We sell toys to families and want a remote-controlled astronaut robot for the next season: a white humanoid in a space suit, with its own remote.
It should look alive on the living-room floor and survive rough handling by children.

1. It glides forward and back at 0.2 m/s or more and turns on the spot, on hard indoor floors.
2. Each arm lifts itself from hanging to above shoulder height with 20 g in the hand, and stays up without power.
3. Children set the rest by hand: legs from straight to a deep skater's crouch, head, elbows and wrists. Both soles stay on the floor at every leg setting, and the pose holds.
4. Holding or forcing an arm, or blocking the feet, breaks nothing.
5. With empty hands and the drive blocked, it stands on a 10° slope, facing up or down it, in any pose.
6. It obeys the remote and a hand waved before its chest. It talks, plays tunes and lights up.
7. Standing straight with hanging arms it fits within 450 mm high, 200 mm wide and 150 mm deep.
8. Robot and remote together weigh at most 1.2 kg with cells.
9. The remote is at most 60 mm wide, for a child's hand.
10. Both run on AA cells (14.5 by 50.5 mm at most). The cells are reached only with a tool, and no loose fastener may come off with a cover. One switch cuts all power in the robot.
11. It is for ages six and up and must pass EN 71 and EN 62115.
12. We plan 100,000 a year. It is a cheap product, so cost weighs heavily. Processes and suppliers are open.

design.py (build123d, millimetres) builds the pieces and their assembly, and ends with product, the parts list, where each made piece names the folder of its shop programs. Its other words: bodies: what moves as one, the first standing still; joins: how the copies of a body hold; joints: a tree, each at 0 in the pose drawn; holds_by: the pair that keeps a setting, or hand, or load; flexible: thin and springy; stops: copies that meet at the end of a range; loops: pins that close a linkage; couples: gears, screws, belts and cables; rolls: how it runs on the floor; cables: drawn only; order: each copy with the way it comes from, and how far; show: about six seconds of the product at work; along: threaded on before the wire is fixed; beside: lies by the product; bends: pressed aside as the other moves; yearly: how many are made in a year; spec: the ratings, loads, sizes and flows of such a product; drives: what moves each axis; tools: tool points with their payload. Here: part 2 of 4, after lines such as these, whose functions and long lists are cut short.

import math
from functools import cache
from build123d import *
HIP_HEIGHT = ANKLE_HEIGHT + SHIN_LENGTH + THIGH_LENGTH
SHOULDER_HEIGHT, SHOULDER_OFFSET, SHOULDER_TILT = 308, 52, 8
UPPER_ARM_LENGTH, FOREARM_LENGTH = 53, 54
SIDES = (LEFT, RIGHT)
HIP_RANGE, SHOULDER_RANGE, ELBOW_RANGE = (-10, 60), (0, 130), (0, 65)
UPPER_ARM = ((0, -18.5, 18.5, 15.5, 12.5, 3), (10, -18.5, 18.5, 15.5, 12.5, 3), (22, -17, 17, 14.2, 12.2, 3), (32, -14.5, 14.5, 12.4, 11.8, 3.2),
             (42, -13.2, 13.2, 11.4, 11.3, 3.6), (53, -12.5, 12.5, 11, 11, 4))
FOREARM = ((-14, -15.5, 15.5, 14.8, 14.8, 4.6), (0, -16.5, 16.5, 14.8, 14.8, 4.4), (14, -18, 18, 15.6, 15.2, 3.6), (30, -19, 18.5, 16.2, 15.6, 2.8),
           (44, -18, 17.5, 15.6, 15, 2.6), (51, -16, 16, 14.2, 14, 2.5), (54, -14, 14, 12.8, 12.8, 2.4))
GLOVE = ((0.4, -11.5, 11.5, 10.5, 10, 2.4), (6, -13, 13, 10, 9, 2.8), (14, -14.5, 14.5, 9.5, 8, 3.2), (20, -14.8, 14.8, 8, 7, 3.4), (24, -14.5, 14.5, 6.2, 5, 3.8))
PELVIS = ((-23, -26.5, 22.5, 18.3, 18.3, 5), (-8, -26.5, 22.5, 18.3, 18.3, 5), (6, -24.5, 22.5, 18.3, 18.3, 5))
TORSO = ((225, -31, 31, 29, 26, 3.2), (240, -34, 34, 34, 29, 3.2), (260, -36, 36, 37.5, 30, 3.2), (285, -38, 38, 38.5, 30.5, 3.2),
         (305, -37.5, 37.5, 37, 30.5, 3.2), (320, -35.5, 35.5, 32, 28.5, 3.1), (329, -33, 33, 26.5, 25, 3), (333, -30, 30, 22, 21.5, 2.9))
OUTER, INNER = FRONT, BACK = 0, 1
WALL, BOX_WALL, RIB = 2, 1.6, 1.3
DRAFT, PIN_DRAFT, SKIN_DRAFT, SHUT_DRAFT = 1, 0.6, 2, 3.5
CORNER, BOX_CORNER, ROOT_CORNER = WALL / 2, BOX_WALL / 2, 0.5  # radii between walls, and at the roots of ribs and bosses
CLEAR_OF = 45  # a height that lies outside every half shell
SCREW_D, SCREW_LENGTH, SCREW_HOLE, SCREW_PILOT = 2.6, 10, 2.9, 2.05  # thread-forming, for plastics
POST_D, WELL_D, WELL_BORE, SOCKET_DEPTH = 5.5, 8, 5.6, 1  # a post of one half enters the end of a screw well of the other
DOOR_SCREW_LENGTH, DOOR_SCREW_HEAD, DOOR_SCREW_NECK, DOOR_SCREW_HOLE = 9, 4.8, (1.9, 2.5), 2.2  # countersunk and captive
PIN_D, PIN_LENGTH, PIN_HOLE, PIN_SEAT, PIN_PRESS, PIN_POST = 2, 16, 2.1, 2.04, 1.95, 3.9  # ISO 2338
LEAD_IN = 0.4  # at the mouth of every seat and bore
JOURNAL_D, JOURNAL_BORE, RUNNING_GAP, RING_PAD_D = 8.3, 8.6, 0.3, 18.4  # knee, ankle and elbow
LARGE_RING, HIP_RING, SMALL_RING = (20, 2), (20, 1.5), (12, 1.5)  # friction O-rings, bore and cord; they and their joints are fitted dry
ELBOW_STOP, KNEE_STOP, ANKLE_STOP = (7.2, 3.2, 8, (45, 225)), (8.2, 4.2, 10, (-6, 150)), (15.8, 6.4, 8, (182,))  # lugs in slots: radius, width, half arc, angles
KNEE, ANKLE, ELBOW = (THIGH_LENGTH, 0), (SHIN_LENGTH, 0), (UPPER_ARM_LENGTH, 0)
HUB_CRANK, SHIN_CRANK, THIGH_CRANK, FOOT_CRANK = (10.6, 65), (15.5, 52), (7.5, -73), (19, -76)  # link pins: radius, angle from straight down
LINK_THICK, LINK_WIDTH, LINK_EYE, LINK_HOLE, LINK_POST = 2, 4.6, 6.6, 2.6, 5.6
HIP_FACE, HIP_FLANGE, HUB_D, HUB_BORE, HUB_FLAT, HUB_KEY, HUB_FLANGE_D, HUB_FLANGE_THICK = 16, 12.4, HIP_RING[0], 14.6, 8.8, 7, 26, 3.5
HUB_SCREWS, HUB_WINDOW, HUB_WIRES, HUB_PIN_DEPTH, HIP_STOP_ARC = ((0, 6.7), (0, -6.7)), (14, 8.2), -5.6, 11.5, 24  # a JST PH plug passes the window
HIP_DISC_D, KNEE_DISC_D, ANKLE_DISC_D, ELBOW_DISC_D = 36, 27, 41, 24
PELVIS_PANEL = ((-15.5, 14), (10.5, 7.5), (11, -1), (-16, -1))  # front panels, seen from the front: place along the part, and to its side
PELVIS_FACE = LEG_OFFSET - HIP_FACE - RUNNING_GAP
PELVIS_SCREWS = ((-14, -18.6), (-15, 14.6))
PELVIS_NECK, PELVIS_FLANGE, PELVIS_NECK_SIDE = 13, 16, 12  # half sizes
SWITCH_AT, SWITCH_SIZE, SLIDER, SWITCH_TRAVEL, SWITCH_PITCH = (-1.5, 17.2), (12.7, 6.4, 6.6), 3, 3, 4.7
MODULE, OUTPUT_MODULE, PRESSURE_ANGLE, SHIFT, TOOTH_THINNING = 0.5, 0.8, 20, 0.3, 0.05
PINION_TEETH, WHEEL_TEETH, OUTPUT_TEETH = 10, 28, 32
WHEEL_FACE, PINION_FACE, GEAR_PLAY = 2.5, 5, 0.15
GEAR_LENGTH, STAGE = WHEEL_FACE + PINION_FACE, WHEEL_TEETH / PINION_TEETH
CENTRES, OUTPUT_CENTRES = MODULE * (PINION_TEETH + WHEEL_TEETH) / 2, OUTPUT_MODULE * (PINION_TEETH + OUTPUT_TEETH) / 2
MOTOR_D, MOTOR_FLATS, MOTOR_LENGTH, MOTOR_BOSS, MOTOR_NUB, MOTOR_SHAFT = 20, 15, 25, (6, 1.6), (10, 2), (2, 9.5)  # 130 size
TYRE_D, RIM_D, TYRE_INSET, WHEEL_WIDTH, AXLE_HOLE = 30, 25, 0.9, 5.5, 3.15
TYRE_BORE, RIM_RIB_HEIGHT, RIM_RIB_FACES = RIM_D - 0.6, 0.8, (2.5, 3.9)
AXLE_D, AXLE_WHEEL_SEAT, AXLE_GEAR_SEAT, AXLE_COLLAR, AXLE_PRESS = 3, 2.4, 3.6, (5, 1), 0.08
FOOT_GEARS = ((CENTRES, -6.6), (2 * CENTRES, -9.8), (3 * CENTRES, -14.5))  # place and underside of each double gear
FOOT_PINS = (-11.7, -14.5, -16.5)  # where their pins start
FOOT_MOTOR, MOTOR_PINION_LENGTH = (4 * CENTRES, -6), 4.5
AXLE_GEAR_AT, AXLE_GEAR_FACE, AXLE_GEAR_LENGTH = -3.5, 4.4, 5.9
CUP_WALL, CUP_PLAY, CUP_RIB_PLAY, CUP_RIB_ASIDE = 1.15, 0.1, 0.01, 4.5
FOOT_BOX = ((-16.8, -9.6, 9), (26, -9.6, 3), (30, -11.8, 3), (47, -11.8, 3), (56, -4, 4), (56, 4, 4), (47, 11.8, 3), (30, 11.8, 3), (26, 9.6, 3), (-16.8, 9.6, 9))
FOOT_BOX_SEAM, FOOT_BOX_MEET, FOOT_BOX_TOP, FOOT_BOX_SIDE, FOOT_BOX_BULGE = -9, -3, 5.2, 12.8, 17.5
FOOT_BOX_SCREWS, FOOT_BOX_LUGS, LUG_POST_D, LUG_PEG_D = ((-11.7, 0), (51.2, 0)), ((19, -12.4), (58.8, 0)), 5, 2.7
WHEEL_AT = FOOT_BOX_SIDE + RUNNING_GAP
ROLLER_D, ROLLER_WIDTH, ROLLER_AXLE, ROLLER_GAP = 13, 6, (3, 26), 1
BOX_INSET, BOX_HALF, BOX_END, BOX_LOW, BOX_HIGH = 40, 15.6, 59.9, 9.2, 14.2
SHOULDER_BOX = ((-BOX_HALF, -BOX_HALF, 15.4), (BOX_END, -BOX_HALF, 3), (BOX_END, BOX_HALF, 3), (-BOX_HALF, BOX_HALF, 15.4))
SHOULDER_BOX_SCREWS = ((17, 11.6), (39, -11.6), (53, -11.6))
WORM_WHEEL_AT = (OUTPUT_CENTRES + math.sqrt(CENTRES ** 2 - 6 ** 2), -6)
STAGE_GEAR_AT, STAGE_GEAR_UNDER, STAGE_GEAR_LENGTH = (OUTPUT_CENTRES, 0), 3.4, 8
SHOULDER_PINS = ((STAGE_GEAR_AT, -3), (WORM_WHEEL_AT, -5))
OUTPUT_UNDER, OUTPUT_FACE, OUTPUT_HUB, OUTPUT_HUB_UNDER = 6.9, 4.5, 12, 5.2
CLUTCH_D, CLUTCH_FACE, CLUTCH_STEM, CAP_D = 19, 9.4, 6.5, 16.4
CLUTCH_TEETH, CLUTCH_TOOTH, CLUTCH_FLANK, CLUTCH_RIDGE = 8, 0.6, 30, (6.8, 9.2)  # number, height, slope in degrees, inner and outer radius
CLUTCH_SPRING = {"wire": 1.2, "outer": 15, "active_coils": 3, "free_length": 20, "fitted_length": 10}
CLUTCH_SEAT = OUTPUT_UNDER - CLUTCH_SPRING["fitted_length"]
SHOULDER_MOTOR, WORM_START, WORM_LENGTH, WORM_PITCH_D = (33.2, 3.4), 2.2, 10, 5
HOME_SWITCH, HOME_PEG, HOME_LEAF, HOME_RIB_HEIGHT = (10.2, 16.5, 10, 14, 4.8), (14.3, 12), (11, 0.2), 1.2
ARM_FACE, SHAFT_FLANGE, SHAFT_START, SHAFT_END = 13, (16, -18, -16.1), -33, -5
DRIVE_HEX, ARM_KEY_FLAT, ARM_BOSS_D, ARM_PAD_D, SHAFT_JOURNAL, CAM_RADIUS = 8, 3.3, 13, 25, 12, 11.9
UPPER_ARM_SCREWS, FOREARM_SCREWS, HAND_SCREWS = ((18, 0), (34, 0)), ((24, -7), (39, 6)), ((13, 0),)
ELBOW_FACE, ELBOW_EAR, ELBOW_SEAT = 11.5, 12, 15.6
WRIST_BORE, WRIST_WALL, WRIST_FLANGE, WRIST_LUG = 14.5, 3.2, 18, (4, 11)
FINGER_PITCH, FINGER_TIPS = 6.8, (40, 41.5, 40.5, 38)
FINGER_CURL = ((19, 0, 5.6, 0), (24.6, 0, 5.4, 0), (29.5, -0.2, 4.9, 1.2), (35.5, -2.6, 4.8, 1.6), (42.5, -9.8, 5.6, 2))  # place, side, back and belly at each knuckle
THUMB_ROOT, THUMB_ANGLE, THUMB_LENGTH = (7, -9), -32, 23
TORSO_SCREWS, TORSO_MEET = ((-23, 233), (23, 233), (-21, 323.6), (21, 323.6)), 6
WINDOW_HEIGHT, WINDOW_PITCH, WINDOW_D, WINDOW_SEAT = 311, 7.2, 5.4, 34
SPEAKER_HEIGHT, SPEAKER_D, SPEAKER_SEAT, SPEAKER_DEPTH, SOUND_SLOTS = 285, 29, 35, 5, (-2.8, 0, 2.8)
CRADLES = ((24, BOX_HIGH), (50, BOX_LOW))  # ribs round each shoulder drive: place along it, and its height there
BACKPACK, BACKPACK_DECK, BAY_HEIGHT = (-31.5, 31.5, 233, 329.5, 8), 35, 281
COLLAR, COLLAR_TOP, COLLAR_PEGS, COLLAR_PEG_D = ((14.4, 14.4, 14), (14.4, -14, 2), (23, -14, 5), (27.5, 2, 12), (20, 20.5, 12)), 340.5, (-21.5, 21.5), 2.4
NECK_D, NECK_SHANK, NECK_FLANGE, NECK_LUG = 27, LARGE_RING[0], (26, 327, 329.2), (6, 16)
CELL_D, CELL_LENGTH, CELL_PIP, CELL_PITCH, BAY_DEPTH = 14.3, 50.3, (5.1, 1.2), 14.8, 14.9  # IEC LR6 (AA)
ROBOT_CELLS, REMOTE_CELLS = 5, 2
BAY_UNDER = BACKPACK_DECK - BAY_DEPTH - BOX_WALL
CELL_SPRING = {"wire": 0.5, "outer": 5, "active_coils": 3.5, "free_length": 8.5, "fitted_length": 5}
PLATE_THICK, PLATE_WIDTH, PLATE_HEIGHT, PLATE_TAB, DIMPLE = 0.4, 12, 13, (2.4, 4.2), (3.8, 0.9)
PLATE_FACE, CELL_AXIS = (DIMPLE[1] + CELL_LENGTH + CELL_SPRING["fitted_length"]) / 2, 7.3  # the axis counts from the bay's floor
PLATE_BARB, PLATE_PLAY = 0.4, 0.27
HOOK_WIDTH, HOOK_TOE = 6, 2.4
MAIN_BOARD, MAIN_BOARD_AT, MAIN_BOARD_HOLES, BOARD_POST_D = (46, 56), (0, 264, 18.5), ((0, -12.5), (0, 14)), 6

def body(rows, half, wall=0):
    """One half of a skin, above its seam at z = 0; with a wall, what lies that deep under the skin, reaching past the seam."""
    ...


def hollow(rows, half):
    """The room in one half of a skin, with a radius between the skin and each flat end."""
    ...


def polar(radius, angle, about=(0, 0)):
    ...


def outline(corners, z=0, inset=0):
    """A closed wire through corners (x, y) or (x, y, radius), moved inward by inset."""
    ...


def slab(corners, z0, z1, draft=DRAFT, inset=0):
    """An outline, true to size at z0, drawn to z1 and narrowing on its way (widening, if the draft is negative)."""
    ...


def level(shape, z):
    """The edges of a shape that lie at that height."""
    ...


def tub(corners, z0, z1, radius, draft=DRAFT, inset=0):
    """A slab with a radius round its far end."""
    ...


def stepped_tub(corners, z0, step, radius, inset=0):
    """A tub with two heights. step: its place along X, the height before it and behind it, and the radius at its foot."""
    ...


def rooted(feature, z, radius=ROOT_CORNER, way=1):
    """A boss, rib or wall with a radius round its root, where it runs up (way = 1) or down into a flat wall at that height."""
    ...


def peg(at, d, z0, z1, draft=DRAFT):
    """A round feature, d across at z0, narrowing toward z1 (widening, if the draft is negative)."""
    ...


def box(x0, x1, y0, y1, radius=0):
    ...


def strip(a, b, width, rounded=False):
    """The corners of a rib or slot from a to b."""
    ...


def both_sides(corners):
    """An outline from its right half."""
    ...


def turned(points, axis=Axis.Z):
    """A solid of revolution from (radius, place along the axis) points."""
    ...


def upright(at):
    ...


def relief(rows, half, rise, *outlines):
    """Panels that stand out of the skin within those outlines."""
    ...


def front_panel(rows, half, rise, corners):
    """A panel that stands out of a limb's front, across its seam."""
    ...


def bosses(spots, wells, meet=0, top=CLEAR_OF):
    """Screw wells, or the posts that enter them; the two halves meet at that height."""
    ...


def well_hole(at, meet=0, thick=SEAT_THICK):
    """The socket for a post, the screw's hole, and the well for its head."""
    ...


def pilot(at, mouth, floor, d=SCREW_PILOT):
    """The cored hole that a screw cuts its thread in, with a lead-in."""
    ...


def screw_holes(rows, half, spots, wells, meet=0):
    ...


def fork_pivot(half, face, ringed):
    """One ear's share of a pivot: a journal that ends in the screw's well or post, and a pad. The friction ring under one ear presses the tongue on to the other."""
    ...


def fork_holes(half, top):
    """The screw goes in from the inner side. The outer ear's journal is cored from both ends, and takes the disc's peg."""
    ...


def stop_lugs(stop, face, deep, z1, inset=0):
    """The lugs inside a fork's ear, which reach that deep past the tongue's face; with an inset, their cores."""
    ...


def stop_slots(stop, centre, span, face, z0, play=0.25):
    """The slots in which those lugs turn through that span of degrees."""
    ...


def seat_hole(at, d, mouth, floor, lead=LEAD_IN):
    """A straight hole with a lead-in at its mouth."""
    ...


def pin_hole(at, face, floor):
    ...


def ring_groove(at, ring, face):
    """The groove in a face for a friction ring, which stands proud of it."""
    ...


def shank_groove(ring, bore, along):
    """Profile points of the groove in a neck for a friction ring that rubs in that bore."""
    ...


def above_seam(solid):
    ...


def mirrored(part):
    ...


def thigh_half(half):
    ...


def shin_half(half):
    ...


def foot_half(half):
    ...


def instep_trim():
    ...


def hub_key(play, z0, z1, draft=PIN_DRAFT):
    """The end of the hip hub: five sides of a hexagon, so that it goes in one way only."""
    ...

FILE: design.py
def link_outline(length):
    """A bar that widens at 30 degrees to an eye at each end."""
    eye, bar = LINK_EYE / 2, LINK_WIDTH / 2
    shoulder = eye * math.tan(math.radians(15))
    end = [(shoulder + (eye - bar) / math.tan(math.radians(30)), bar, LINK_THICK), (shoulder, eye, eye), (-eye, eye, eye)]
    end += [(x, -y, radius) for x, y, radius in reversed(end)]
    return [*end, *((length - x, -y, radius) for x, y, radius in end)]


def link(length):
    """A leg link of sheet steel"""
    with BuildPart() as bar:
        with BuildSketch(Plane.XY.offset(-LINK_THICK / 2)):
            make_face(outline(link_outline(length)).edges())
            with Locations((0, 0), (length, 0)):
                Circle(LINK_HOLE / 2, mode=Mode.SUBTRACT)
        extrude(amount=LINK_THICK)
    return bar.part


def make_thigh_link():
    return link(THIGH_LINK)


def make_shin_link():
    return link(SHIN_LINK)


def hub_screws():
    """In the pelvis."""
    return [polar(y, HUB_CRANK[1] + 90) for _, y in HUB_SCREWS]


@cache
def pelvis_half(wells):
    top, (x, y), (long, deep, wide) = PELVIS[0][0], SWITCH_AT, SWITCH_SIZE
    floor, key = PELVIS_FACE - HUB_KEY, HUB_CRANK[1]
    under, over = HIP_HEIGHT - TORSO[0][0] + 0.1, HIP_HEIGHT - TORSO[0][0] - WALL - 0.4  # the torso's floor lies between them
    neck = [(top + 1, PELVIS_FLANGE), (under, PELVIS_FLANGE), (under, PELVIS_NECK), (over, PELVIS_NECK), (over, PELVIS_FLANGE), (over - 2.4, PELVIS_FLANGE)]
    with BuildPart() as room:
        add(body(PELVIS, OUTER, WALL))
        add(slab(box(over - 5, top + 4, WALL - PELVIS_NECK, PELVIS_NECK - WALL), -0.5, PELVIS_NECK_SIDE - WALL, SHUT_DRAFT, -0.3))
        add([peg((0, 0), HUB_D + 6, floor - WALL, CLEAR_OF, -DRAFT), *bosses(PELVIS_SCREWS, wells)], mode=Mode.SUBTRACT)
        # The power switch's pocket
        add(slab(box(x - long / 2 - RIB, x + long / 2 + RIB, y - deep / 2 - RIB, 30), 1.4, CLEAR_OF, -PIN_DRAFT)
            - slab(box(x - long / 2 - 0.2, x + long / 2 + 0.2, y - deep / 2 - 0.2, 35), 0, CLEAR_OF + 1, PIN_DRAFT), mode=Mode.SUBTRACT)
        add(slab(strip((x, y - deep / 2 - 0.6), (x, 30), RIB), wide / 2 + 0.1, CLEAR_OF, -PIN_DRAFT), mode=Mode.SUBTRACT)
    with BuildPart() as shell:
        add([body(PELVIS, OUTER), front_panel(PELVIS, OUTER, 0.8, PELVIS_PANEL)])
        add([peg((0, 0), HUB_D + 8, 13, PELVIS_FACE), slab([*neck, *((a, -b) for a, b in reversed(neck))], 0, PELVIS_NECK_SIDE, PIN_DRAFT)])
        add(room.part, mode=Mode.SUBTRACT)
        if not wells:
            add(bosses(PELVIS_SCREWS, wells, top=2))
        add([*screw_holes(PELVIS, OUTER, PELVIS_SCREWS, wells),
             *(socket.rotate(Axis.Z, key) for socket in (hub_key(0.06, floor, 22), hub_key(0.05, PELVIS_FACE - LEAD_IN, PELVIS_FACE + 0.1, 45))),
             slab(oval((0, 0), *HUB_WINDOW), floor - 3, floor + 1, 0).rotate(Axis.Z, key), *(peg(at, SCREW_HOLE, floor - 3, floor + 1, 0) for at in hub_screws()),
             slab(box(x - (SLIDER + SWITCH_TRAVEL) / 2 - 0.3, x + (SLIDER + SWITCH_TRAVEL) / 2 + 0.3, y + 1, 30), -1, SLIDER / 2 + 0.3, SHUT_DRAFT, -0.1)], mode=Mode.SUBTRACT)
    return shell.part


def make_left_pelvis():
    return pelvis_half(False)


def make_right_pelvis():
    return mirrored(pelvis_half(True))


def make_left_thigh_outer():
    return thigh_half(OUTER)


def make_left_thigh_inner():
    return mirrored(thigh_half(INNER))


def make_right_thigh_outer():
    return mirrored(thigh_half(OUTER))


def make_right_thigh_inner():
    return thigh_half(INNER)


def make_left_shin_outer():
    return shin_half(OUTER)


def make_left_shin_inner():
    return mirrored(shin_half(INNER))


def make_right_shin_outer():
    return mirrored(shin_half(OUTER))


def make_right_shin_inner():
    return shin_half(INNER)


def make_left_foot_outer():
    return foot_half(OUTER)


def make_left_foot_inner():
    return mirrored(foot_half(INNER))


def make_right_foot_outer():
    return mirrored(foot_half(OUTER))


def make_right_foot_inner():
    return foot_half(INNER)


def make_left_instep_trim():
    return instep_trim()


def make_right_instep_trim():
    return mirrored(instep_trim())


# ================================================================ Gears

def teeth(count, module, z0, z1):
    """A spur gear's body, with a tooth along +X. Pinions are shifted out and wheels in, and the flanks are arcs through the involute."""
    shift, pitch, angle = SHIFT if count == PINION_TEETH else -SHIFT, module * count / 2, math.radians(PRESSURE_ANGLE)
    base, root, tip = pitch * math.cos(angle), pitch + module * (shift - 1.25), pitch + module * (shift + (0.9 if count == PINION_TEETH else 1))
    thick, involute = module * (math.pi / 2 + 2 * shift * math.tan(angle)) - TOOTH_THINNING, lambda a: math.tan(a) - a
    half = lambda r: math.degrees(thick / (2 * pitch) + involute(angle) - involute(math.acos(min(base / r, 1))))
    start, edges = max(base, root), []
    for middle in (360 * k / count for k in range(count)):
        spot = lambda r, way: Vector(*polar(r, middle + way * half(r)), z0)
        for way in (-1, 1):
            edges.append(Edge.make_three_point_arc(*(spot(r, way) for r in (start, (start + tip) / 2, tip))))
            if root < start:
                edges.append(Edge.make_line(spot(root, way), spot(start, way)))
        edges += [Edge.make_line(spot(tip, -1), spot(tip, 1)), Edge.make_line(spot(root, 1), (*polar(root, middle + 360 / count - half(root)), z0))]
    return Solid.extrude(Face(Wire(edges)), (0, 0, z1 - z0))


def bore(d, z0, z1, lead=0.25):
    """A straight hole with a lead-in at both ends."""
    return turned([(0, z0), (d / 2 + lead, z0), (d / 2, z0 + lead), (d / 2, z1 - lead), (d / 2 + lead, z1), (0, z1)])


def hexagon(flats):
    return [polar(flats / math.sqrt(3), 60 * k) for k in range(6)]


def cluster_gear(pinion_module, length):
    with BuildPart() as gear:
        add([teeth(WHEEL_TEETH, MODULE, 0, WHEEL_FACE), teeth(PINION_TEETH, pinion_module, WHEEL_FACE, length)])
        add(bore(PIN_HOLE, 0, length, 0.15), mode=Mode.SUBTRACT)
    return gear.part


def make_double_gear():
    return cluster_gear(MODULE, GEAR_LENGTH)


def make_stage_gear():
    return cluster_gear(OUTPUT_MODULE, STAGE_GEAR_LENGTH)


def make_motor_pinion():
    with BuildPart() as gear:
        add(teeth(PINION_TEETH, MODULE, 0, MOTOR_PINION_LENGTH))
        add(bore(PIN_PRESS, 0, MOTOR_PINION_LENGTH), mode=Mode.SUBTRACT)
    return gear.part


def make_axle_gear():
    with BuildPart() as gear:
        add(teeth(WHEEL_TEETH, MODULE, 0, AXLE_GEAR_FACE))
        add(peg((0, 0), 10, 2, AXLE_GEAR_LENGTH, -DRAFT), mode=Mode.SUBTRACT)
        add(peg((0, 0), 7.2, 1, AXLE_GEAR_LENGTH))
        add(bore(AXLE_GEAR_SEAT - AXLE_PRESS, 0, AXLE_GEAR_LENGTH, 0.3), mode=Mode.SUBTRACT)
    return gear.part


def clutch_teeth(play):
    """Radial ridges under the clutch's face."""
    deep, (inner, outer), run = CLUTCH_TOOTH + play, CLUTCH_RIDGE, 1 / math.tan(math.radians(CLUTCH_FLANK))
    top, wide = CLUTCH_FACE + 0.3, 0.3 + (CLUTCH_TOOTH + 0.3) * run
    section = lambda x, lean: Wire.make_polygon([(x, -wide, top), (x + lean, play * run - 0.3, CLUTCH_FACE - deep), (x + lean, 0.3 - play * run, CLUTCH_FACE - deep), (x, wide, top)])
    ridge = Solid.make_loft([section(inner - 2 * play, 0.1), section(outer + 2 * play, -0.1)], True)
    return [ridge.rotate(Axis.Z, 360 * k / CLUTCH_TEETH) for k in range(CLUTCH_TEETH)]


def make_output_gear():
    """Turns and slides freely on the clutch disc's hub; the spring presses its grooves on to the disc's ridges."""
    top = OUTPUT_UNDER + OUTPUT_FACE
    with BuildPart() as gear:
        add(teeth(OUTPUT_TEETH, OUTPUT_MODULE, OUTPUT_UNDER, top))
        add([peg((0, 0), CLUTCH_D + 1.1, CLUTCH_FACE, top + 1, -DRAFT), bore(OUTPUT_HUB + 0.2, OUTPUT_UNDER, CLUTCH_FACE), *clutch_teeth(0.08)], mode=Mode.SUBTRACT)
    return gear.part


def worm_bore(stem):
    """With a lead-in at the motor's end, and that much stem below it."""
    r = PIN_PRESS / 2
    return turned([(0, -stem - 1), (r + 0.25, -stem - 1), (r + 0.25, 0), (r, 0.25), (r, WORM_LENGTH), (0, WORM_LENGTH)])


def make_worm():
    """Single start, right hand."""
    lead, pitch, flank = math.pi * MODULE, WORM_PITCH_D / 2, math.tan(math.radians(PRESSURE_ANGLE))
    half = lambda r: lead / 4 + TOOTH_THINNING / 2 + (r - pitch) * flank
    root, out = pitch - 1.25 * MODULE, pitch + 1.2 * MODULE
    gap = Face(Wire.make_polygon([(root, 0, -half(root)), (out, 0, -half(out)), (out, 0, half(out)), (root, 0, half(root))]))
    groove = Solid.sweep(gap, Wire([Edge.make_helix(lead, lead, pitch)]), is_frenet=True)
    with BuildPart() as worm:
        add(peg((0, 0), WORM_PITCH_D + 2 * MODULE, 0, WORM_LENGTH, 0))
        for k in range(-1, math.ceil(WORM_LENGTH / lead) + 1):
            add(Pos(0, 0, k * lead) * groove, mode=Mode.SUBTRACT)
        add(worm_bore(0), mode=Mode.SUBTRACT)
    return worm.part


# ================================================================ Foot drive

def gear_post(at, face, way):
    """The post that carries one end of a gear's pin."""
    return peg(at, PIN_POST, face, way * CLEAR_OF, -DRAFT)


def motor_outline(at, play, corner=0):
    """Round the motor's can, with its flats across X."""
    x, y, r = MOTOR_FLATS / 2 + play, MOTOR_D / 2 + play, MOTOR_D / 2 + play
    with BuildSketch() as can:
        with Locations((at, 0)):
            Circle(r)
            Rectangle(2 * x, 2 * y + 1, mode=Mode.INTERSECT)
        if corner:
            fillet(can.vertices(), corner)
    return can.sketch.face()


def cup_ribs(at, mouth, end):
    """Four narrow ribs whose crests have no draft: they centre the motor's can at its shaft's end too. Those on its flats stand clear of the first gear's pin."""
    def rib(reach):
        stations = ((mouth + 0.1, 0.6, 0.02), (mouth + 1.3, 0, 0.05), (end + 1, 0, 0.35))
        return Solid.make_loft([outline([(reach + CUP_RIB_PLAY + back, -half), (reach + 0.9, -half - 0.5), (reach + 0.9, half + 0.5), (reach + CUP_RIB_PLAY + back, half)], z)
                                for z, back, half in stations], True)
    return [Pos(at, (CUP_RIB_ASIDE, 0)[k % 2]) * Rot(0, 0, 90 * k) * rib((MOTOR_FLATS, MOTOR_D)[k % 2] / 2) for k in range(4)]


def lug_hole(at, ends):
    """Drafted from the middle, as the foot's pegs are, with a lead-in at each end."""
    r = lambda z: (LUG_PEG_D - 0.03) / 2 + abs(z) * math.tan(math.radians(PIN_DRAFT))
    return [turned([(0, 0), (r(0), 0), (r(z), z - math.copysign(0.3, z)), (r(z) + 0.3, z), (0, z)], upright(at)) for z in ends]


def make_foot_gear_case():
    at, face = FOOT_MOTOR
    end, bulkhead = face + MOTOR_LENGTH + 0.1, FOOT_GEARS[-1][1] + GEAR_LENGTH + GEAR_PLAY
    cup = lambda play, z0, z1, draft: Solid.make_loft([Pos(0, 0, z) * motor_outline(at, play + (z1 - z) * math.tan(math.radians(draft)), BOX_CORNER + play).outer_wire() for z in (z0, z1)], True)
    ceiling, outside = FOOT_BOX_TOP - BOX_WALL, cup(CUP_PLAY + CUP_WALL, 0, end + BOX_WALL, DRAFT)
    with BuildPart() as room:
        add(tub(FOOT_BOX, FOOT_BOX_SEAM - 1, ceiling, BOX_CORNER, inset=BOX_WALL))
        add(rooted(slab(box(at - 9.4, at + 9.4, -15, 15), bulkhead, CLEAR_OF, -PIN_DRAFT), ceiling, BOX_CORNER), mode=Mode.SUBTRACT)
        for boss in (*bosses(FOOT_BOX_SCREWS, True, FOOT_BOX_MEET), *(gear_post((x, 0), under + GEAR_LENGTH + GEAR_PLAY, 1) for x, under in FOOT_GEARS)):
            add(rooted(boss, ceiling), mode=Mode.SUBTRACT)
        add(cup(CUP_PLAY, FOOT_BOX_SEAM - 1, end, PIN_DRAFT))
        add(cup_ribs(at, bulkhead, end), mode=Mode.SUBTRACT)
    with BuildPart() as case:
        add([slab(FOOT_BOX, FOOT_BOX_SEAM, FOOT_BOX_TOP), peg((0, 0), 6.6, 4, FOOT_BOX_SIDE)])
        fillet(level(case, FOOT_BOX_TOP).filter_by(lambda edge: edge.is_closed), BOX_CORNER)
        add(rooted(outside, FOOT_BOX_TOP, BOX_CORNER, -1) & slab(FOOT_BOX, FOOT_BOX_SEAM, CLEAR_OF, inset=0.3))
        add(outside)
        for x, y in FOOT_BOX_LUGS:
            add(slab(strip((x, y), (x, y / 1.5) if y else (x - 3, y), 6, True), FOOT_BOX_SEAM, -FOOT_BOX_SEAM if y else FOOT_BOX_SEAM + 3))
        add(room.part, mode=Mode.SUBTRACT)
        add([*(well_hole(spot, FOOT_BOX_MEET) for spot in FOOT_BOX_SCREWS), seat_hole((0, 0), AXLE_HOLE, FOOT_BOX_SIDE - 2.8, 15, 0.2),
             peg((0, 0), AXLE_D + 0.9, FOOT_BOX_SIDE - 2.8, 0, -DRAFT), *(hole for spot in FOOT_BOX_LUGS for hole in lug_hole(spot, (FOOT_BOX_SEAM, -FOOT_BOX_SEAM))),
             *(pin_hole((x, 0), under + GEAR_LENGTH + GEAR_PLAY, start + PIN_LENGTH + 0.1) for (x, under), start in zip(FOOT_GEARS, FOOT_PINS)),
             peg((FOOT_GEARS[-1][0], 0), PIN_SEAT + 0.02, bulkhead + 3.5, bulkhead - 1, -DRAFT),  # the longest seat is drafted over its first half
             peg((at, 0), MOTOR_NUB[0] + 0.1, end - 1, end + 3, 0), slab(box(at - 1.2, at + 1.2, -8.4, 8.4), end - 1, end + 3, 0)], mode=Mode.SUBTRACT)
    return case.part


def make_foot_gear_cover():
    """Its floor lies toward +Z, so that it is turned over on to the case."""
    (at, face), seam, clear = FOOT_MOTOR, -FOOT_BOX_SEAM, TYRE_D / 2 + 0.6
    low, high = FOOT_BOX_SIDE - BOX_WALL, FOOT_BOX_BULGE - BOX_WALL
    floor = lambda x: low if x < clear else high
    with BuildPart() as room:
        add(stepped_tub(FOOT_BOX, seam - 1, (clear + BOX_WALL, low, high, BOX_CORNER), BOX_CORNER, BOX_WALL))
        add([*(rooted(boss, floor(x)) for boss, (x, _) in zip(bosses(FOOT_BOX_SCREWS, False, -FOOT_BOX_MEET), FOOT_BOX_SCREWS)),
             *(rooted(gear_post((x, 0), GEAR_PLAY - under, 1), floor(x)) for x, under in FOOT_GEARS[::2]), gear_post((FOOT_GEARS[1][0], 0), GEAR_PLAY - FOOT_GEARS[1][1], 1),
             *(slab(box(x, x + math.copysign(6, x), -2, 2), seam + 0.2, CLEAR_OF, -DRAFT) for x, _ in FOOT_BOX_SCREWS)], mode=Mode.SUBTRACT)
    with BuildPart() as cover:
        add(stepped_tub(FOOT_BOX, seam, (clear, FOOT_BOX_SIDE, FOOT_BOX_BULGE, BOX_CORNER), BOX_CORNER + BOX_WALL))
        add(room.part, mode=Mode.SUBTRACT)
        add(bosses(FOOT_BOX_SCREWS, False, -FOOT_BOX_MEET, seam + 1))
        add([peg((FOOT_GEARS[0][0], 0), PIN_POST, GEAR_PLAY - FOOT_GEARS[0][1], seam + 1, -DRAFT), peg((0, 0), 6.4, FOOT_BOX_SIDE - 2.8, FOOT_BOX_SIDE - 1, -DRAFT),
             *(slab(box(at - 1, at + 5, y - 0.8, y + 0.8), 0.05 - face, FOOT_BOX_BULGE - 1, -PIN_DRAFT) for y in (-5.5, 5.5))])  # the last two hold the motor in its cup
        add([*(pilot(spot, -FOOT_BOX_MEET - SOCKET_DEPTH, floor(spot[0]) - 0.2) for spot in FOOT_BOX_SCREWS),
             seat_hole((0, 0), AXLE_HOLE, FOOT_BOX_SIDE - 2.8, 15), *(pin_hole((x, 0), GEAR_PLAY - under, 0.1 - start) for (x, under), start in zip(FOOT_GEARS, FOOT_PINS))], mode=Mode.SUBTRACT)
    return cover.part


def axle_profile():
    """A seat for each wheel, a journal inside it, and the gear's seat, which ends at a collar."""
    end, seat, journal, gear = WHEEL_AT + WHEEL_WIDTH, AXLE_WHEEL_SEAT / 2, AXLE_D / 2, AXLE_GEAR_SEAT / 2
    (d, thick), top = AXLE_COLLAR, AXLE_GEAR_AT + AXLE_GEAR_LENGTH
    tip = [(journal, WHEEL_AT - 0.1), (seat, WHEEL_AT + 0.2), (seat, end - 0.5), (seat - 0.3, end), (0, end)]
    return [*((r, -z) for r, z in reversed(tip)), (journal, AXLE_GEAR_AT), (gear, AXLE_GEAR_AT + 0.3), (gear, top), (d / 2, top), (d / 2, top + thick), (journal, top + thick), *tip]


def revolved(points):
    """From (radius, height) points; a third number rounds that corner."""
    with BuildPart() as piece:
        with BuildSketch(Plane.XZ):
            make_face(outline(points).edges())
        revolve(axis=Axis.Z)
    return piece.part


def make_axle():
    """Knurled under the gear and both wheels."""
    return revolved(axle_profile())


def rim_rib(foot):
    """Profile points of a rib that stands on that radius, with a lead-in for the tyre."""
    crest, (inner, outer) = foot + RIM_RIB_HEIGHT, RIM_RIB_FACES
    return [(foot, inner), (crest, inner + 0.1), (crest - 0.02, outer - 0.4), (crest - 0.3, outer - 0.1), (foot, outer)]


def make_wheel():
    """The rib round its rim keeps the tyre from sliding off either way."""
    hole, rim, wide = (AXLE_WHEEL_SEAT - AXLE_PRESS) / 2, RIM_D / 2, WHEEL_WIDTH
    return revolved([(hole + 0.25, 0), (rim - 0.05, 0), *rim_rib(rim), (rim - 0.05, wide - 0.4), (rim - 0.4, wide), (rim - 1.4, wide),
                     (rim - 1.5, BOX_WALL, BOX_CORNER), (3.5, BOX_WALL, BOX_CORNER), (3.4, wide), (hole, wide), (hole, 0.25)])


def tyre_ring():
    inside, out = TYRE_BORE / 2, TYRE_D / 2
    return revolved([(inside + 0.3, TYRE_INSET), (out - 0.6, TYRE_INSET), (out, TYRE_INSET + 0.8), (out - 0.04, WHEEL_WIDTH - 0.8), (out - 0.6, WHEEL_WIDTH),
                     (inside, WHEEL_WIDTH), (inside + 0.05, TYRE_INSET + 0.3)])


def make_tyre():
    """Stretched over the rim, with a groove for its rib."""
    with BuildPart() as tyre:
        add(tyre_ring())
        add(revolved(rim_rib(TYRE_BORE / 2)), mode=Mode.SUBTRACT)
    return tyre.part


def make_roller():
    hole, out, wide = (ROLLER_AXLE[0] - AXLE_PRESS) / 2, ROLLER_D / 2, ROLLER_WIDTH
    return revolved([(hole + 0.3, 0), (out - 0.4, 0), (out, 0.4), (out - 0.08, wide - 0.4), (out - 0.5, wide), (out - 1.5, wide), (out - 1.65, 1.8), (3.3, 1.8), (3.15, wide),
                     (hole, wide), (hole, 0.3)])


# ================================================================ Shoulder drive

def motor_cradle(way):
    """The seats of the motor's boss and nub and the notches for its tags, in the half that lies that way."""
    face, side = SHOULDER_MOTOR
    axis, end = Axis((0, side, 0), (1, 0, 0)), face + MOTOR_LENGTH
    return [turned([(0, face - 3), (MOTOR_BOSS[0] / 2 + 0.05, face - 3), (MOTOR_BOSS[0] / 2 + 0.05, end - 1), (MOTOR_NUB[0] / 2 + 0.05, end - 1),
                    (MOTOR_NUB[0] / 2 + 0.05, end + 3), (0, end + 3)], axis), slab(box(end - 1, end + 3, side - 8.4, side + 8.4), -way, 1.2 * way)]


def shoulder_rooms(way, gears):
    """The gears' room, that high, and the motor's, in the half that lies that way. The motor's end walls have no radius where its flat lies."""
    (face, side), wall, floor = SHOULDER_MOTOR, BOX_WALL - 0.1, way * (BOX_LOW - BOX_WALL)
    gear_room, motor_room = [SHOULDER_BOX[0], (face, -BOX_HALF, 2.8), (face, BOX_HALF, 2.8), SHOULDER_BOX[-1]], box(face - 1.7, BOX_END, -BOX_HALF, BOX_HALF, 2.8)
    seat = slab(motor_room, -way, floor, inset=wall) & slab(box(face - 2, BOX_END, side - MOTOR_FLATS / 2, side + MOTOR_FLATS / 2), -way, floor + way)
    return [tub(gear_room, -way, way * gears, BOX_CORNER, inset=wall), tub(motor_room, -way, floor, BOX_CORNER, inset=wall), seat]


def make_shoulder_gear_case():
    floor, ring = BOX_WALL - BOX_LOW, CLUTCH_SEAT - WALL - GEAR_PLAY
    posts = ((STAGE_GEAR_AT, STAGE_GEAR_UNDER - GEAR_PLAY), (WORM_WHEEL_AT, -WHEEL_FACE / 2 - GEAR_PLAY))
    with BuildPart() as room:
        add(shoulder_rooms(-1, BOX_LOW - BOX_WALL))
        add([rooted(mirrored(boss), floor, way=-1) for boss in bosses(SHOULDER_BOX_SCREWS, True)], mode=Mode.SUBTRACT)
        add(rooted(slab(strip((OUTPUT_CENTRES, -20), (OUTPUT_CENTRES, 20), RIB), -WHEEL_FACE / 2 - 0.6, -BOX_LOW, -PIN_DRAFT), floor, way=-1), mode=Mode.SUBTRACT)  # braces the stage gear's post
    with BuildPart() as case:
        add(tub(SHOULDER_BOX, 0, -BOX_LOW, BOX_CORNER + BOX_WALL))
        add(room.part, mode=Mode.SUBTRACT)
        add([rooted(peg((0, 0), OUTPUT_HUB + 3.2, ring, 1 - BOX_LOW, -PIN_DRAFT), floor, BOX_CORNER, -1),
             *(rooted(peg(at, PIN_POST, top, 1 - BOX_LOW, -PIN_DRAFT), floor, way=-1) for at, top in posts)])
        add([seat_hole((0, 0), OUTPUT_HUB + 0.2, ring, BOX_WALL - BOX_LOW), *(pin_hole(at, top, start - 0.1) for (at, top), (_, start) in zip(posts, SHOULDER_PINS)),
             *(mirrored(well_hole(at)) for at in SHOULDER_BOX_SCREWS), *motor_cradle(-1)], mode=Mode.SUBTRACT)
    return case.part


def make_shoulder_gear_cover():
    face, ceiling, gear_top = SHOULDER_MOTOR[0], BOX_HIGH - BOX_WALL, OUTPUT_UNDER + OUTPUT_FACE + GEAR_PLAY
    posts = ((STAGE_GEAR_AT, gear_top), (WORM_WHEEL_AT, GEAR_LENGTH - WHEEL_FACE / 2 + GEAR_PLAY))
    roof = lambda x: ceiling if x < face else BOX_LOW - BOX_WALL
    with BuildPart() as room:
        add(shoulder_rooms(1, ceiling))
        add([*(rooted(boss, roof(x)) for boss, (x, _) in zip(bosses(SHOULDER_BOX_SCREWS, False), SHOULDER_BOX_SCREWS)), rooted(peg((0, 0), OUTPUT_HUB + 3.2, gear_top, CLEAR_OF, -DRAFT), ceiling),
             *(rooted(gear_post(at, end, 1), ceiling) for at, end in posts)], mode=Mode.SUBTRACT)
    with BuildPart() as cover:
        add([stepped_tub(SHOULDER_BOX, 0, (face - 0.2, BOX_HIGH, BOX_LOW, BOX_CORNER), BOX_CORNER + BOX_WALL), peg(HOME_PEG, 1.94, BOX_HIGH - 1, BOX_HIGH + 3, 0)])
        add(slab(box(*HOME_SWITCH[:2], HOME_SWITCH[2] - RIB, HOME_SWITCH[2]), BOX_HIGH, BOX_HIGH + HOME_RIB_HEIGHT))  # clocks the home switch on its peg
        add(room.part, mode=Mode.SUBTRACT)
        add(bosses(SHOULDER_BOX_SCREWS, False, top=2))
        add([seat_hole((0, 0), OUTPUT_HUB + 0.2, gear_top, BOX_HIGH + 1), *(pin_hole(at, end, start + PIN_LENGTH + 0.1) for (at, end), (_, start) in zip(posts, SHOULDER_PINS)),
             *(pilot(at, -SOCKET_DEPTH, roof(at[0]) - 0.3) for at in SHOULDER_BOX_SCREWS), *motor_cradle(1)], mode=Mode.SUBTRACT)
    return cover.part

def arm_key(play, z0, z1):
    """A hexagon with one corner cut off, so that the arm goes on one way only."""
    corner, *others = hexagon(DRIVE_HEX + 2 * play)
    flat = ARM_KEY_FLAT + play
    half = (corner[0] - flat) * math.sqrt(3)
    return slab([(flat, -half), (flat, half), *others], z0, z1, PIN_DRAFT)


def make_shoulder_shaft():
    """Plugs into the clutch disc, runs in the torso's wall and is screwed fast to the arm. Its cam closes the home switch when the arm hangs, wherever the clutch has clicked to."""
    d, under, over = SHAFT_FLANGE
    with BuildPart() as shaft:
        add([slab(hexagon(DRIVE_HEX + 0.12), under, SHAFT_START, PIN_DRAFT), peg((0, 0), d, under, over), peg((0, 0), SHAFT_JOURNAL, over, -ARM_FACE), arm_key(0, -ARM_FACE, SHAFT_END)])
        cam = strip((2, 0), (CAM_RADIUS - 1.2, 0), 2.4, True)
        add([slab(cam, under, BOX_HIGH - BOX_INSET + 1.2), slab(cam, under, over - 0.5)])
        add([peg((0, 0), 4.8, SHAFT_START, -ARM_FACE - 2), pilot((0, 0), SHAFT_END, -ARM_FACE - 2.1)], mode=Mode.SUBTRACT)
    return shaft.part


def make_clutch_disc():
    """The gearbox's output: it takes the shoulder shaft's hexagon, and its stem carries the spring's cap."""
    top, floor = OUTPUT_UNDER + OUTPUT_FACE, SHAFT_START + BOX_INSET - 0.2
    with BuildPart() as clutch:
        add([peg((0, 0), CLUTCH_D, CLUTCH_FACE, top), *clutch_teeth(0), peg((0, 0), OUTPUT_HUB, top, BOX_HIGH, PIN_DRAFT),
             peg((0, 0), OUTPUT_HUB, CLUTCH_FACE, OUTPUT_HUB_UNDER, PIN_DRAFT), peg((0, 0), CLUTCH_STEM, CLUTCH_SEAT, OUTPUT_HUB_UNDER, -PIN_DRAFT)])
        add([slab(hexagon(DRIVE_HEX), floor, BOX_HIGH, -PIN_DRAFT, 0.03), slab(hexagon(DRIVE_HEX + 0.1), BOX_HIGH - LEAD_IN, BOX_HIGH, -45),
             pilot((0, 0), CLUTCH_SEAT, floor - 1.3)], mode=Mode.SUBTRACT)
    return clutch.part


def make_spring_cap():
    """Seats the clutch spring, and runs in the gear case."""
    stem, spigot, hub, foot = CLUTCH_STEM / 2 + 0.08, CLUTCH_SPRING["outer"] / 2 - CLUTCH_SPRING["wire"] - 0.2, OUTPUT_HUB / 2, BOX_WALL - BOX_LOW + 0.2 - CLUTCH_SEAT
    return revolved([(SCREW_HOLE / 2, 0), (stem, 0), (stem + 0.05, 1.7), (stem + 0.35, 2), (spigot - LEAD_IN, 2), (spigot - 0.03, 2 - LEAD_IN), (spigot, 0), (CAP_D / 2 - 0.04, 0), (CAP_D / 2, -WALL),
                     (hub, -WALL), (hub - 0.03, foot), (hub - BOX_WALL, foot), (hub - BOX_WALL - 0.04, -WALL), (SCREW_HOLE / 2, -WALL)])


def coil(spring):
    out, inside, length = spring["outer"] / 2, spring["outer"] / 2 - spring["wire"], spring["fitted_length"]
    return revolved([(inside, 0), (out, 0), (out, length), (inside, length)])


def make_clutch_spring():
    return coil(CLUTCH_SPRING)


# ================================================================ Arms

@cache
def upper_arm_half(half):
    wells = half == INNER
    with BuildPart() as room:
        add(body(UPPER_ARM, half, WALL))
        if half == INNER:
            add(peg((0, 0), ARM_PAD_D - 3.6, 5, ARM_FACE - WALL))
            add([peg((0, 0), ARM_BOSS_D, -SHAFT_END - WALL, CLEAR_OF, -DRAFT),  # the socket for the shoulder shaft, and its webs
                 *(slab(strip(polar(5, angle), polar(20, angle), RIB), -SHAFT_END, CLEAR_OF, -PIN_DRAFT) for angle in (60, 180, 300))], mode=Mode.SUBTRACT)
        add(bosses(UPPER_ARM_SCREWS, wells), mode=Mode.SUBTRACT)
    with BuildPart() as shell:
        add(body(UPPER_ARM, half))
        cap = [(-25, -25), (19, -25), (25, 0, 40), (19, 25), (-25, 25)]
        add(relief(UPPER_ARM, half, 0.8, cap)[0] & slab(box(-30, 30, -30, 30), 0, CLEAR_OF if half == OUTER else ARM_FACE - 0.7, 0))  # shoulder cap
        add(peg(ELBOW, 20.6, 8, ELBOW_FACE))
        if half == INNER:
            add(peg((0, 0), ARM_PAD_D, 7, ARM_FACE))
        add(room.part, mode=Mode.SUBTRACT)
        if not wells:
            add(bosses(UPPER_ARM_SCREWS, wells, top=2))
        add([*screw_holes(UPPER_ARM, half, UPPER_ARM_SCREWS, wells), seat_hole(ELBOW, JOURNAL_BORE, ELBOW_FACE, 7)], mode=Mode.SUBTRACT)
        if half == OUTER:
            add(ring_groove(ELBOW, SMALL_RING, ELBOW_FACE), mode=Mode.SUBTRACT)
        else:
            add([arm_key(0.03, ARM_FACE, -SHAFT_END), peg((0, 0), SCREW_HOLE, 0, 1 - SHAFT_END, 0),
                 *stop_slots(ELBOW_STOP, ELBOW, [-end for end in ELBOW_RANGE], ELBOW_FACE, 6)], mode=Mode.SUBTRACT)
    return shell.part


@cache
def forearm_half(half):
    """The friction ring under the outer ear presses the upper arm on to the inner one."""
    wells, r, end = half == INNER, ELBOW_EAR, FOREARM_LENGTH - WRIST_WALL
    thrust = ELBOW_FACE + RUNNING_GAP
    with BuildPart() as room:
        add([body(FOREARM, half, WALL), slab(box(-r - 2, r + 1, -r - 2, r - 2.5), -1, thrust - 0.1)])
        add([*bosses(FOREARM_SCREWS, wells), *fork_pivot(half, ELBOW_FACE, OUTER)[:-1], peg((0, 0), RING_PAD_D, thrust if half == OUTER else ELBOW_FACE, CLEAR_OF, -DRAFT),
             slab(box(end, end + 9, -30, 30), -1, CLEAR_OF, -DRAFT)], mode=Mode.SUBTRACT)
        if half == INNER:  # the stops of elbow and wrist
            add([*stop_lugs(ELBOW_STOP, ELBOW_FACE, 2.4, ELBOW_FACE + 1),
                 *(slab(box(end - 2.6, end + 1, way * (WRIST_FLANGE / 2 + 0.6), way * 30), WRIST_LUG[0] / 2, CLEAR_OF, -PIN_DRAFT) for way in SIDES)], mode=Mode.SUBTRACT)
    with BuildPart() as shell:
        add(body(FOREARM, half))
        add(relief(FOREARM, half, 0.7, box(45, 49.5, -30, 30), *([[(17, -7, 2), (41, -10.5, 2), (41, 10, 2), (17, 7, 2)]] if half == OUTER else [])))  # cuff and guard
        add(peg((0, 0), ELBOW_DISC_D - 1.6, 12.4, ELBOW_SEAT))
        add(room.part, mode=Mode.SUBTRACT)
        if not wells:
            add(bosses([*FOREARM_SCREWS, (0, 0)], wells, top=2))
        add([*screw_holes(FOREARM, half, FOREARM_SCREWS, wells), *fork_holes(half, ELBOW_SEAT),
             turned([(0, end - 1), (WRIST_BORE / 2, end - 1), (WRIST_BORE / 2, end + 5), (0, end + 5)], Axis.X)], mode=Mode.SUBTRACT)
        add(slab([(-30, -40), (16, -40), (15.5, -r + 0.3, 2), (-r, -r, r - 0.4), (-r, r, r - 3.5), (-2.5, r + 0.3, 0.6), (-2.5, 40), (-30, 40)], -1, 25), mode=Mode.SUBTRACT)  # elbow ears
    return shell.part


def fingers():
    """Four fingers side by side, curled toward the palm."""
    edges = [(k - 2) * FINGER_PITCH for k in range(5)]
    sections = []
    for x, under, thick, belly in FINGER_CURL:
        backs, bellies = [Vector(x, y, under + thick - 2.8) for y in edges], [Vector(x, 1.012 * y, under) for y in edges]
        bulge = lambda row, rise: [Edge.make_three_point_arc(a, (a + b) / 2 + (0, 0, rise), b) if rise else Edge.make_line(a, b) for a, b in zip(row, row[1:])]
        sections.append(Wire([*bulge(backs, 2.8), Edge.make_line(backs[-1], bellies[-1]), *bulge(bellies[::-1], -belly), Edge.make_line(bellies[0], backs[0])]))
    tips = [corner for a, b, tip in zip(edges, edges[1:], FINGER_TIPS) for corner in ((tip - 2.8, a), (tip, a + 1.5, 2), (tip, b - 1.5, 2))]
    plan = [(18, edges[0] - 1), (tips[0][0] - 2, edges[0] - 1), *tips[1:], (FINGER_TIPS[-1] - 4.8, edges[-1] + 1), (18, edges[-1] + 1)]
    return Solid.make_loft(sections, True) & slab(plan, -13, 8)


@cache
def hand_half(half):
    wells, (lug, reach) = half == INNER, WRIST_LUG
    flange = -WRIST_WALL - 0.4
    neck = [(0, flange - WALL - 0.4), (WRIST_FLANGE / 2, flange - WALL), (WRIST_FLANGE / 2, flange - 0.1), (WRIST_BORE / 2 - 0.15, flange),
            *shank_groove(SMALL_RING, WRIST_BORE, -WRIST_WALL / 2), (WRIST_BORE / 2 - 0.15, 1.5), (0, 1.5)]
    thumb = Axis((*THUMB_ROOT, 0), (*polar(1, THUMB_ANGLE), 0))
    with BuildPart() as room:
        add([body(GLOVE, half, WALL), turned([(0, flange - 3), (4.4, flange - 3), (4.4, 4), (0, 4)], Axis.X)])
        add(bosses(HAND_SCREWS, wells), mode=Mode.SUBTRACT)
    with BuildPart() as shell:
        add([body(GLOVE, half), above_seam(turned(neck, Axis.X))])
        add(above_seam(turned([(0, 0), (4.6, 0.4), (4.3, 12), (3.6, 13.2), (3.9, 14.4), (3.4, THUMB_LENGTH - 2.2), (2.2, THUMB_LENGTH - 0.6), (0, THUMB_LENGTH)], thumb)))
        if half == OUTER:
            add([*relief(GLOVE, half, 0.6, box(5, 19, -8.5, 8.5, 3)), fingers(), slab(box(flange - WALL + 0.05, flange - 0.2, -lug / 2, lug / 2), 6, reach, PIN_DRAFT)])
        add(room.part, mode=Mode.SUBTRACT)
        if not wells:
            add(bosses(HAND_SCREWS, wells, top=2))
        add(screw_holes(GLOVE, half, HAND_SCREWS, wells), mode=Mode.SUBTRACT)
    return shell.part


def make_left_upper_arm_outer():
    return upper_arm_half(OUTER)


def make_left_upper_arm_inner():
    return mirrored(upper_arm_half(INNER))


def make_right_upper_arm_outer():
    return mirrored(upper_arm_half(OUTER))


def make_right_upper_arm_inner():
    return upper_arm_half(INNER)


def make_left_forearm_outer():
    return forearm_half(OUTER)


def make_left_forearm_inner():
    return mirrored(forearm_half(INNER))


def make_right_forearm_outer():
    return mirrored(forearm_half(OUTER))


def make_right_forearm_inner():
    return forearm_half(INNER)


def make_left_hand_outer():
    return hand_half(OUTER)


def make_left_hand_inner():
    return mirrored(hand_half(INNER))


def make_right_hand_outer():
    return mirrored(hand_half(OUTER))


def make_right_hand_inner():
    return hand_half(INNER)


# ================================================================ Cell compartments: cells along X, side by side along Y

def cell_places(count):
    return [(k - (count - 1) / 2) * CELL_PITCH for k in range(count)]


def plate_places(count):
    """End, place and number of cells of each contact plate. The first cell's minus lies at -X."""
    ys = cell_places(count)
    return [(-1, ys[0], 1), *(((-1) ** k, (a + b) / 2, 2) for k, (a, b) in enumerate(zip(ys, ys[1:]))), (-(-1) ** count, ys[-1], 1)]


def bay_wall(count, deck):
    x, y = PLATE_FACE + PLATE_THICK + 0.2 + BOX_WALL, count * CELL_PITCH / 2 + 0.1 + BOX_WALL
    return slab(box(-x, x, -y, y, 1.5), deck - BAY_DEPTH - BOX_WALL, CLEAR_OF, -PIN_DRAFT)


def bay(count, deck):
    """The room for the cells, with a slot for each plate and a way through the floor for the two tags."""
    floor, lip, back, half = deck - BAY_DEPTH, PLATE_FACE - 1.4, PLATE_FACE + PLATE_THICK + 0.02, count * CELL_PITCH / 2 + 0.1
    plates = [(end, y, cells, (PLATE_WIDTH + (cells - 1) * CELL_PITCH) / 2) for end, y, cells in plate_places(count)]
    pocket = lambda rise, *sizes: slab(box(*sizes), floor + rise, deck + 1, -PIN_DRAFT, -rise * math.tan(math.radians(PIN_DRAFT)))
    with BuildPart() as room:
        add([pocket(0, -lip, lip, -half, half, CORNER), *(pocket(0, end * (lip - 3), end * back, y - wide + 1, y + wide - 1, CORNER) for end, y, _, wide in plates)])
        add([slab(box(-20, 20, y + (CELL_PITCH - RIB) / 2, y + (CELL_PITCH + RIB) / 2, 0.5), floor - 1, floor + 2.6) for y in cell_places(count)[:-1]], mode=Mode.SUBTRACT)
        fillet(level(room, floor), BOX_CORNER)
        for end, y, cells, wide in plates:
            add(pocket(CELL_AXIS - PLATE_HEIGHT / 2, end * (PLATE_FACE - 0.1), end * back, y - wide - PLATE_PLAY, y + wide + PLATE_PLAY))
            if cells == 1:
                add(pocket(-BOX_WALL - 0.5, end * (PLATE_FACE - 0.6), end * back, y - 1.5, y + 1.5))
    return room.part


def plate_outline(cells):
    """A barb on each edge bites into the slot. A plate for one cell has a tag to solder to."""
    half, (tab, drop), low = (PLATE_WIDTH + (cells - 1) * CELL_PITCH) / 2, PLATE_TAB, CELL_AXIS - PLATE_HEIGHT / 2
    return both_sides([(half, low + PLATE_HEIGHT, 0.8), (half, low + 4.5, 0), (half + PLATE_BARB, low + 4, 0), (half, low + 2, 0), (half, low, 0.8),
                       *([(tab / 2, low, 0.3), (tab / 2, -drop, 0.6)] if cells == 1 else [])])


def contact_plate(cells):
    """Stands on its lower edge with its face at x = 0; a dimple looks toward -X at each cell."""
    d, high = DIMPLE
    with BuildPart() as plate:
        with BuildSketch(Plane.YZ):
            make_face(outline(plate_outline(cells)).edges())
        extrude(amount=PLATE_THICK)
        for y in cell_places(cells):
            dimple = turned([(0, -high), (d / 2 - high, -high), (d / 2, 0), (0, 0)], Axis((0, y, CELL_AXIS), (1, 0, 0)))
            add(dimple)
            add(Pos(PLATE_THICK, 0, 0) * dimple, mode=Mode.SUBTRACT)
    return plate.part


def make_end_contact():
    return contact_plate(1)


def make_link_contact():
    return contact_plate(2)


def make_cell_spring():
    return coil(CELL_SPRING)


def hook_holes(door, hooks, deck):
    """The holes that a door's hooks drop through, before it slides up."""
    return [slab(box(x - HOOK_WIDTH / 2 - 0.2, x + HOOK_WIDTH / 2 + 0.2, door[3] - BOX_WALL - HOOK_TOE - 0.3, door[3] + 0.1), deck - WALL - 0.5, deck + 1, -DRAFT) for x in hooks]


def door_post(at, deck):
    return peg(at, POST_D, deck - DOOR_SCREW_LENGTH, CLEAR_OF, -PIN_DRAFT)


def cell_door(door, hooks, screw, deck):
    under, toe, top = deck, deck - WALL - 0.1, door[3]
    with BuildPart() as lid:
        add(slab(box(*door), under, under + WALL, 5))
        with BuildSketch(Plane.YZ) as side:
            Polygon((top - BOX_WALL, under), (top - BOX_WALL + 0.1, toe - BOX_WALL), (top + HOOK_TOE, toe - BOX_WALL), (top + HOOK_TOE - 0.1, toe - 0.4), (top + HOOK_TOE - 0.8, toe),
                    (top + 0.1, toe), (top, under), align=None)
        hook = extrude(side.sketch, amount=HOOK_WIDTH, both=True, mode=Mode.PRIVATE) & slab(both_sides([(HOOK_WIDTH / 2, top - 3), (HOOK_WIDTH / 2, top - 1), (1.2, top + 4)]), under, toe - 2, SHUT_DRAFT)
        add([Pos(x, 0) * hook for x in hooks])
        add([slab(box(-8, 8, screw[1] + y, screw[1] + y + 1.4, 0.6), under + WALL - 0.5, under + 3, -5) for y in (7, 10, 13)], mode=Mode.SUBTRACT)  # grip
        hole, head, face = DOOR_SCREW_HOLE / 2, DOOR_SCREW_HEAD / 2, deck + WALL
        add(turned([(0, deck), (hole, deck), (hole, face - head + hole), (head, face), (0, face)], upright(screw)), mode=Mode.SUBTRACT)
    return lid.part


# ================================================================ Trunk

def by_shoulder(side, down, out):
    """A point of the shoulder drive, in the torso."""
    x, y = polar(down, SHOULDER_TILT - 90, polar(out - BOX_INSET, SHOULDER_TILT, (SHOULDER_OFFSET, SHOULDER_HEIGHT)))
    return side * x, y


def shoulder_axis(side):
    return Axis((*by_shoulder(side, 0, BOX_INSET), 0), (side * math.cos(math.radians(SHOULDER_TILT)), math.sin(math.radians(SHOULDER_TILT)), 0))


def up_axis(x=0):
    return Axis((x, 0, 0), (0, 1, 0))


def oval(at, wide, high):
    return box(at[0] - wide / 2, at[0] + wide / 2, at[1] - high / 2, at[1] + high / 2, min(wide, high) / 2 - 0.05)


def cups(spots, face):
    """Sunk from outside: each takes a post of an overlay on its floor, and a board under it, on one screw."""
    return [peg(at, WELL_D + 0.4, face, CLEAR_OF, -PIN_DRAFT) for at in spots]


def cup_holes(spots, face):
    return [well_hole(at, face - SOCKET_DEPTH, WALL) for at in spots]


def overlay_posts(spots, face):
    return [peg(at, POST_D - 0.2, face + WALL, CLEAR_OF, -PIN_DRAFT) for at in spots]


def back_room():
    """The cell bay's floor spans the back from side to side. The backpack is hollow below and above the bay."""
    (x0, x1, y0, y1, radius), wall = BACKPACK, WALL + 0.2
    below, above = (BAY_HEIGHT + way * (ROBOT_CELLS * CELL_PITCH / 2 + BOX_WALL - wall) for way in (-1, 1))
    with BuildPart() as room:
        add(hollow(TORSO, BACK))
        add(slab(box(2 * x0, 2 * x1, below - wall - 1, above + wall + 1), BAY_UNDER, CLEAR_OF, 0), mode=Mode.SUBTRACT)
        fillet(level(room, BAY_UNDER).filter_by(lambda edge: edge.bounding_box().size.Y > 1), CORNER)
        add([tub([(x0, far, radius), (x1, far, radius), (x1, near, wall + 1.3), (x0, near, wall + 1.3)], 12, BACKPACK_DECK - WALL, BOX_CORNER, inset=wall) for far, near in ((y0, below), (y1, above))])
    return room.part


def torso_room(half):
    """The inside of a torso half, with the pockets for the shoulder shafts, the cradles for their drives, and the screw bosses."""
    face, seat = SHAFT_FLANGE[2] + 0.2, BOX_HALF + 0.1
    pocket = lambda side: turned([(0, -22), (CAM_RADIUS + 1.4, -22), (CAM_RADIUS + 1, face - 0.3), (SHAFT_JOURNAL / 2, face), (0, face)], shoulder_axis(side))
    root = (lambda rib: rooted(rib, BAY_UNDER)) if half == BACK else (lambda rib: rib)
    with BuildPart() as room:
        add(back_room() if half == BACK else hollow(TORSO, half))
        add([solid.fillet(BOX_CORNER, [solid.edges().filter_by(GeomType.CIRCLE).sort_by(SortBy.RADIUS)[-2]]) for solid in map(pocket, SIDES)])
        for down, high in CRADLES:
            rib = lambda side, first, last, z: slab(strip(by_shoulder(side, down, first), by_shoulder(side, down, last), RIB), z, CLEAR_OF, -PIN_DRAFT)
            add([rib(side, high + 0.1, 30, 3) for side in SIDES], mode=Mode.SUBTRACT)
            start = -BOX_LOW - 1 if half == BACK else BOX_INSET - SHOULDER_OFFSET + MAIN_BOARD[0] / 2 + 2.2 - down * math.tan(math.radians(SHOULDER_TILT))
            add([root(rib(side, start, high + 1, seat)) for side in SIDES], mode=Mode.SUBTRACT)
            if half == BACK:
                add(root(slab(strip(*(by_shoulder(side, down, -BOX_LOW - 0.25) for side in SIDES), RIB + 0.5), 5, CLEAR_OF, -PIN_DRAFT)), mode=Mode.SUBTRACT)
        add(bosses(TORSO_SCREWS, half == BACK, TORSO_MEET if half == FRONT else -TORSO_MEET), mode=Mode.SUBTRACT)
    return room.part


def torso_skin(half):
    return [body(TORSO, half), *(above_seam(turned([(0, -20), (17, -20), (14.6, -ARM_FACE - 0.8), (SHAFT_JOURNAL / 2, -ARM_FACE - RUNNING_GAP), (0, -ARM_FACE - RUNNING_GAP)],
                                                   shoulder_axis(side))) for side in SIDES)]


def torso_openings():
    """For both shoulder shafts, the neck, the collar's pegs and the pelvis."""
    rod = lambda d, first, last, axis: turned([(0, first), (d / 2, first), (d / 2, last), (0, last)], axis)
    floor, top = TORSO[0][0], TORSO[-1][0]
    return [*(rod(SHAFT_JOURNAL + 0.3, -18, -10, shoulder_axis(side)) for side in SIDES), rod(NECK_SHANK + 0.4, top - 3, top + 1, up_axis()),
            *(rod(COLLAR_PEG_D + 0.2, top - 3, top + 1, up_axis(x)) for x in COLLAR_PEGS),
            slab(box(-PELVIS_NECK_SIDE - 1, PELVIS_NECK_SIDE + 1, floor - 2, floor + 4), -1, PELVIS_NECK + 0.1, SHUT_DRAFT)]


def main_board_screws():
    return [(MAIN_BOARD_AT[0] + x, MAIN_BOARD_AT[1] + y) for x, y in MAIN_BOARD_HOLES]


def sound_slots(z0):
    return [slab(oval((x, SPEAKER_HEIGHT - 1), 1.4, 12 - 1.4 * abs(x)), z0, CLEAR_OF, -DRAFT) for x in SOUND_SLOTS]


def window_bar(play):
    return oval((0, WINDOW_HEIGHT), 2 * WINDOW_PITCH + WINDOW_D + 2.4 + 2 * play, WINDOW_D + 2.4 + 2 * play)
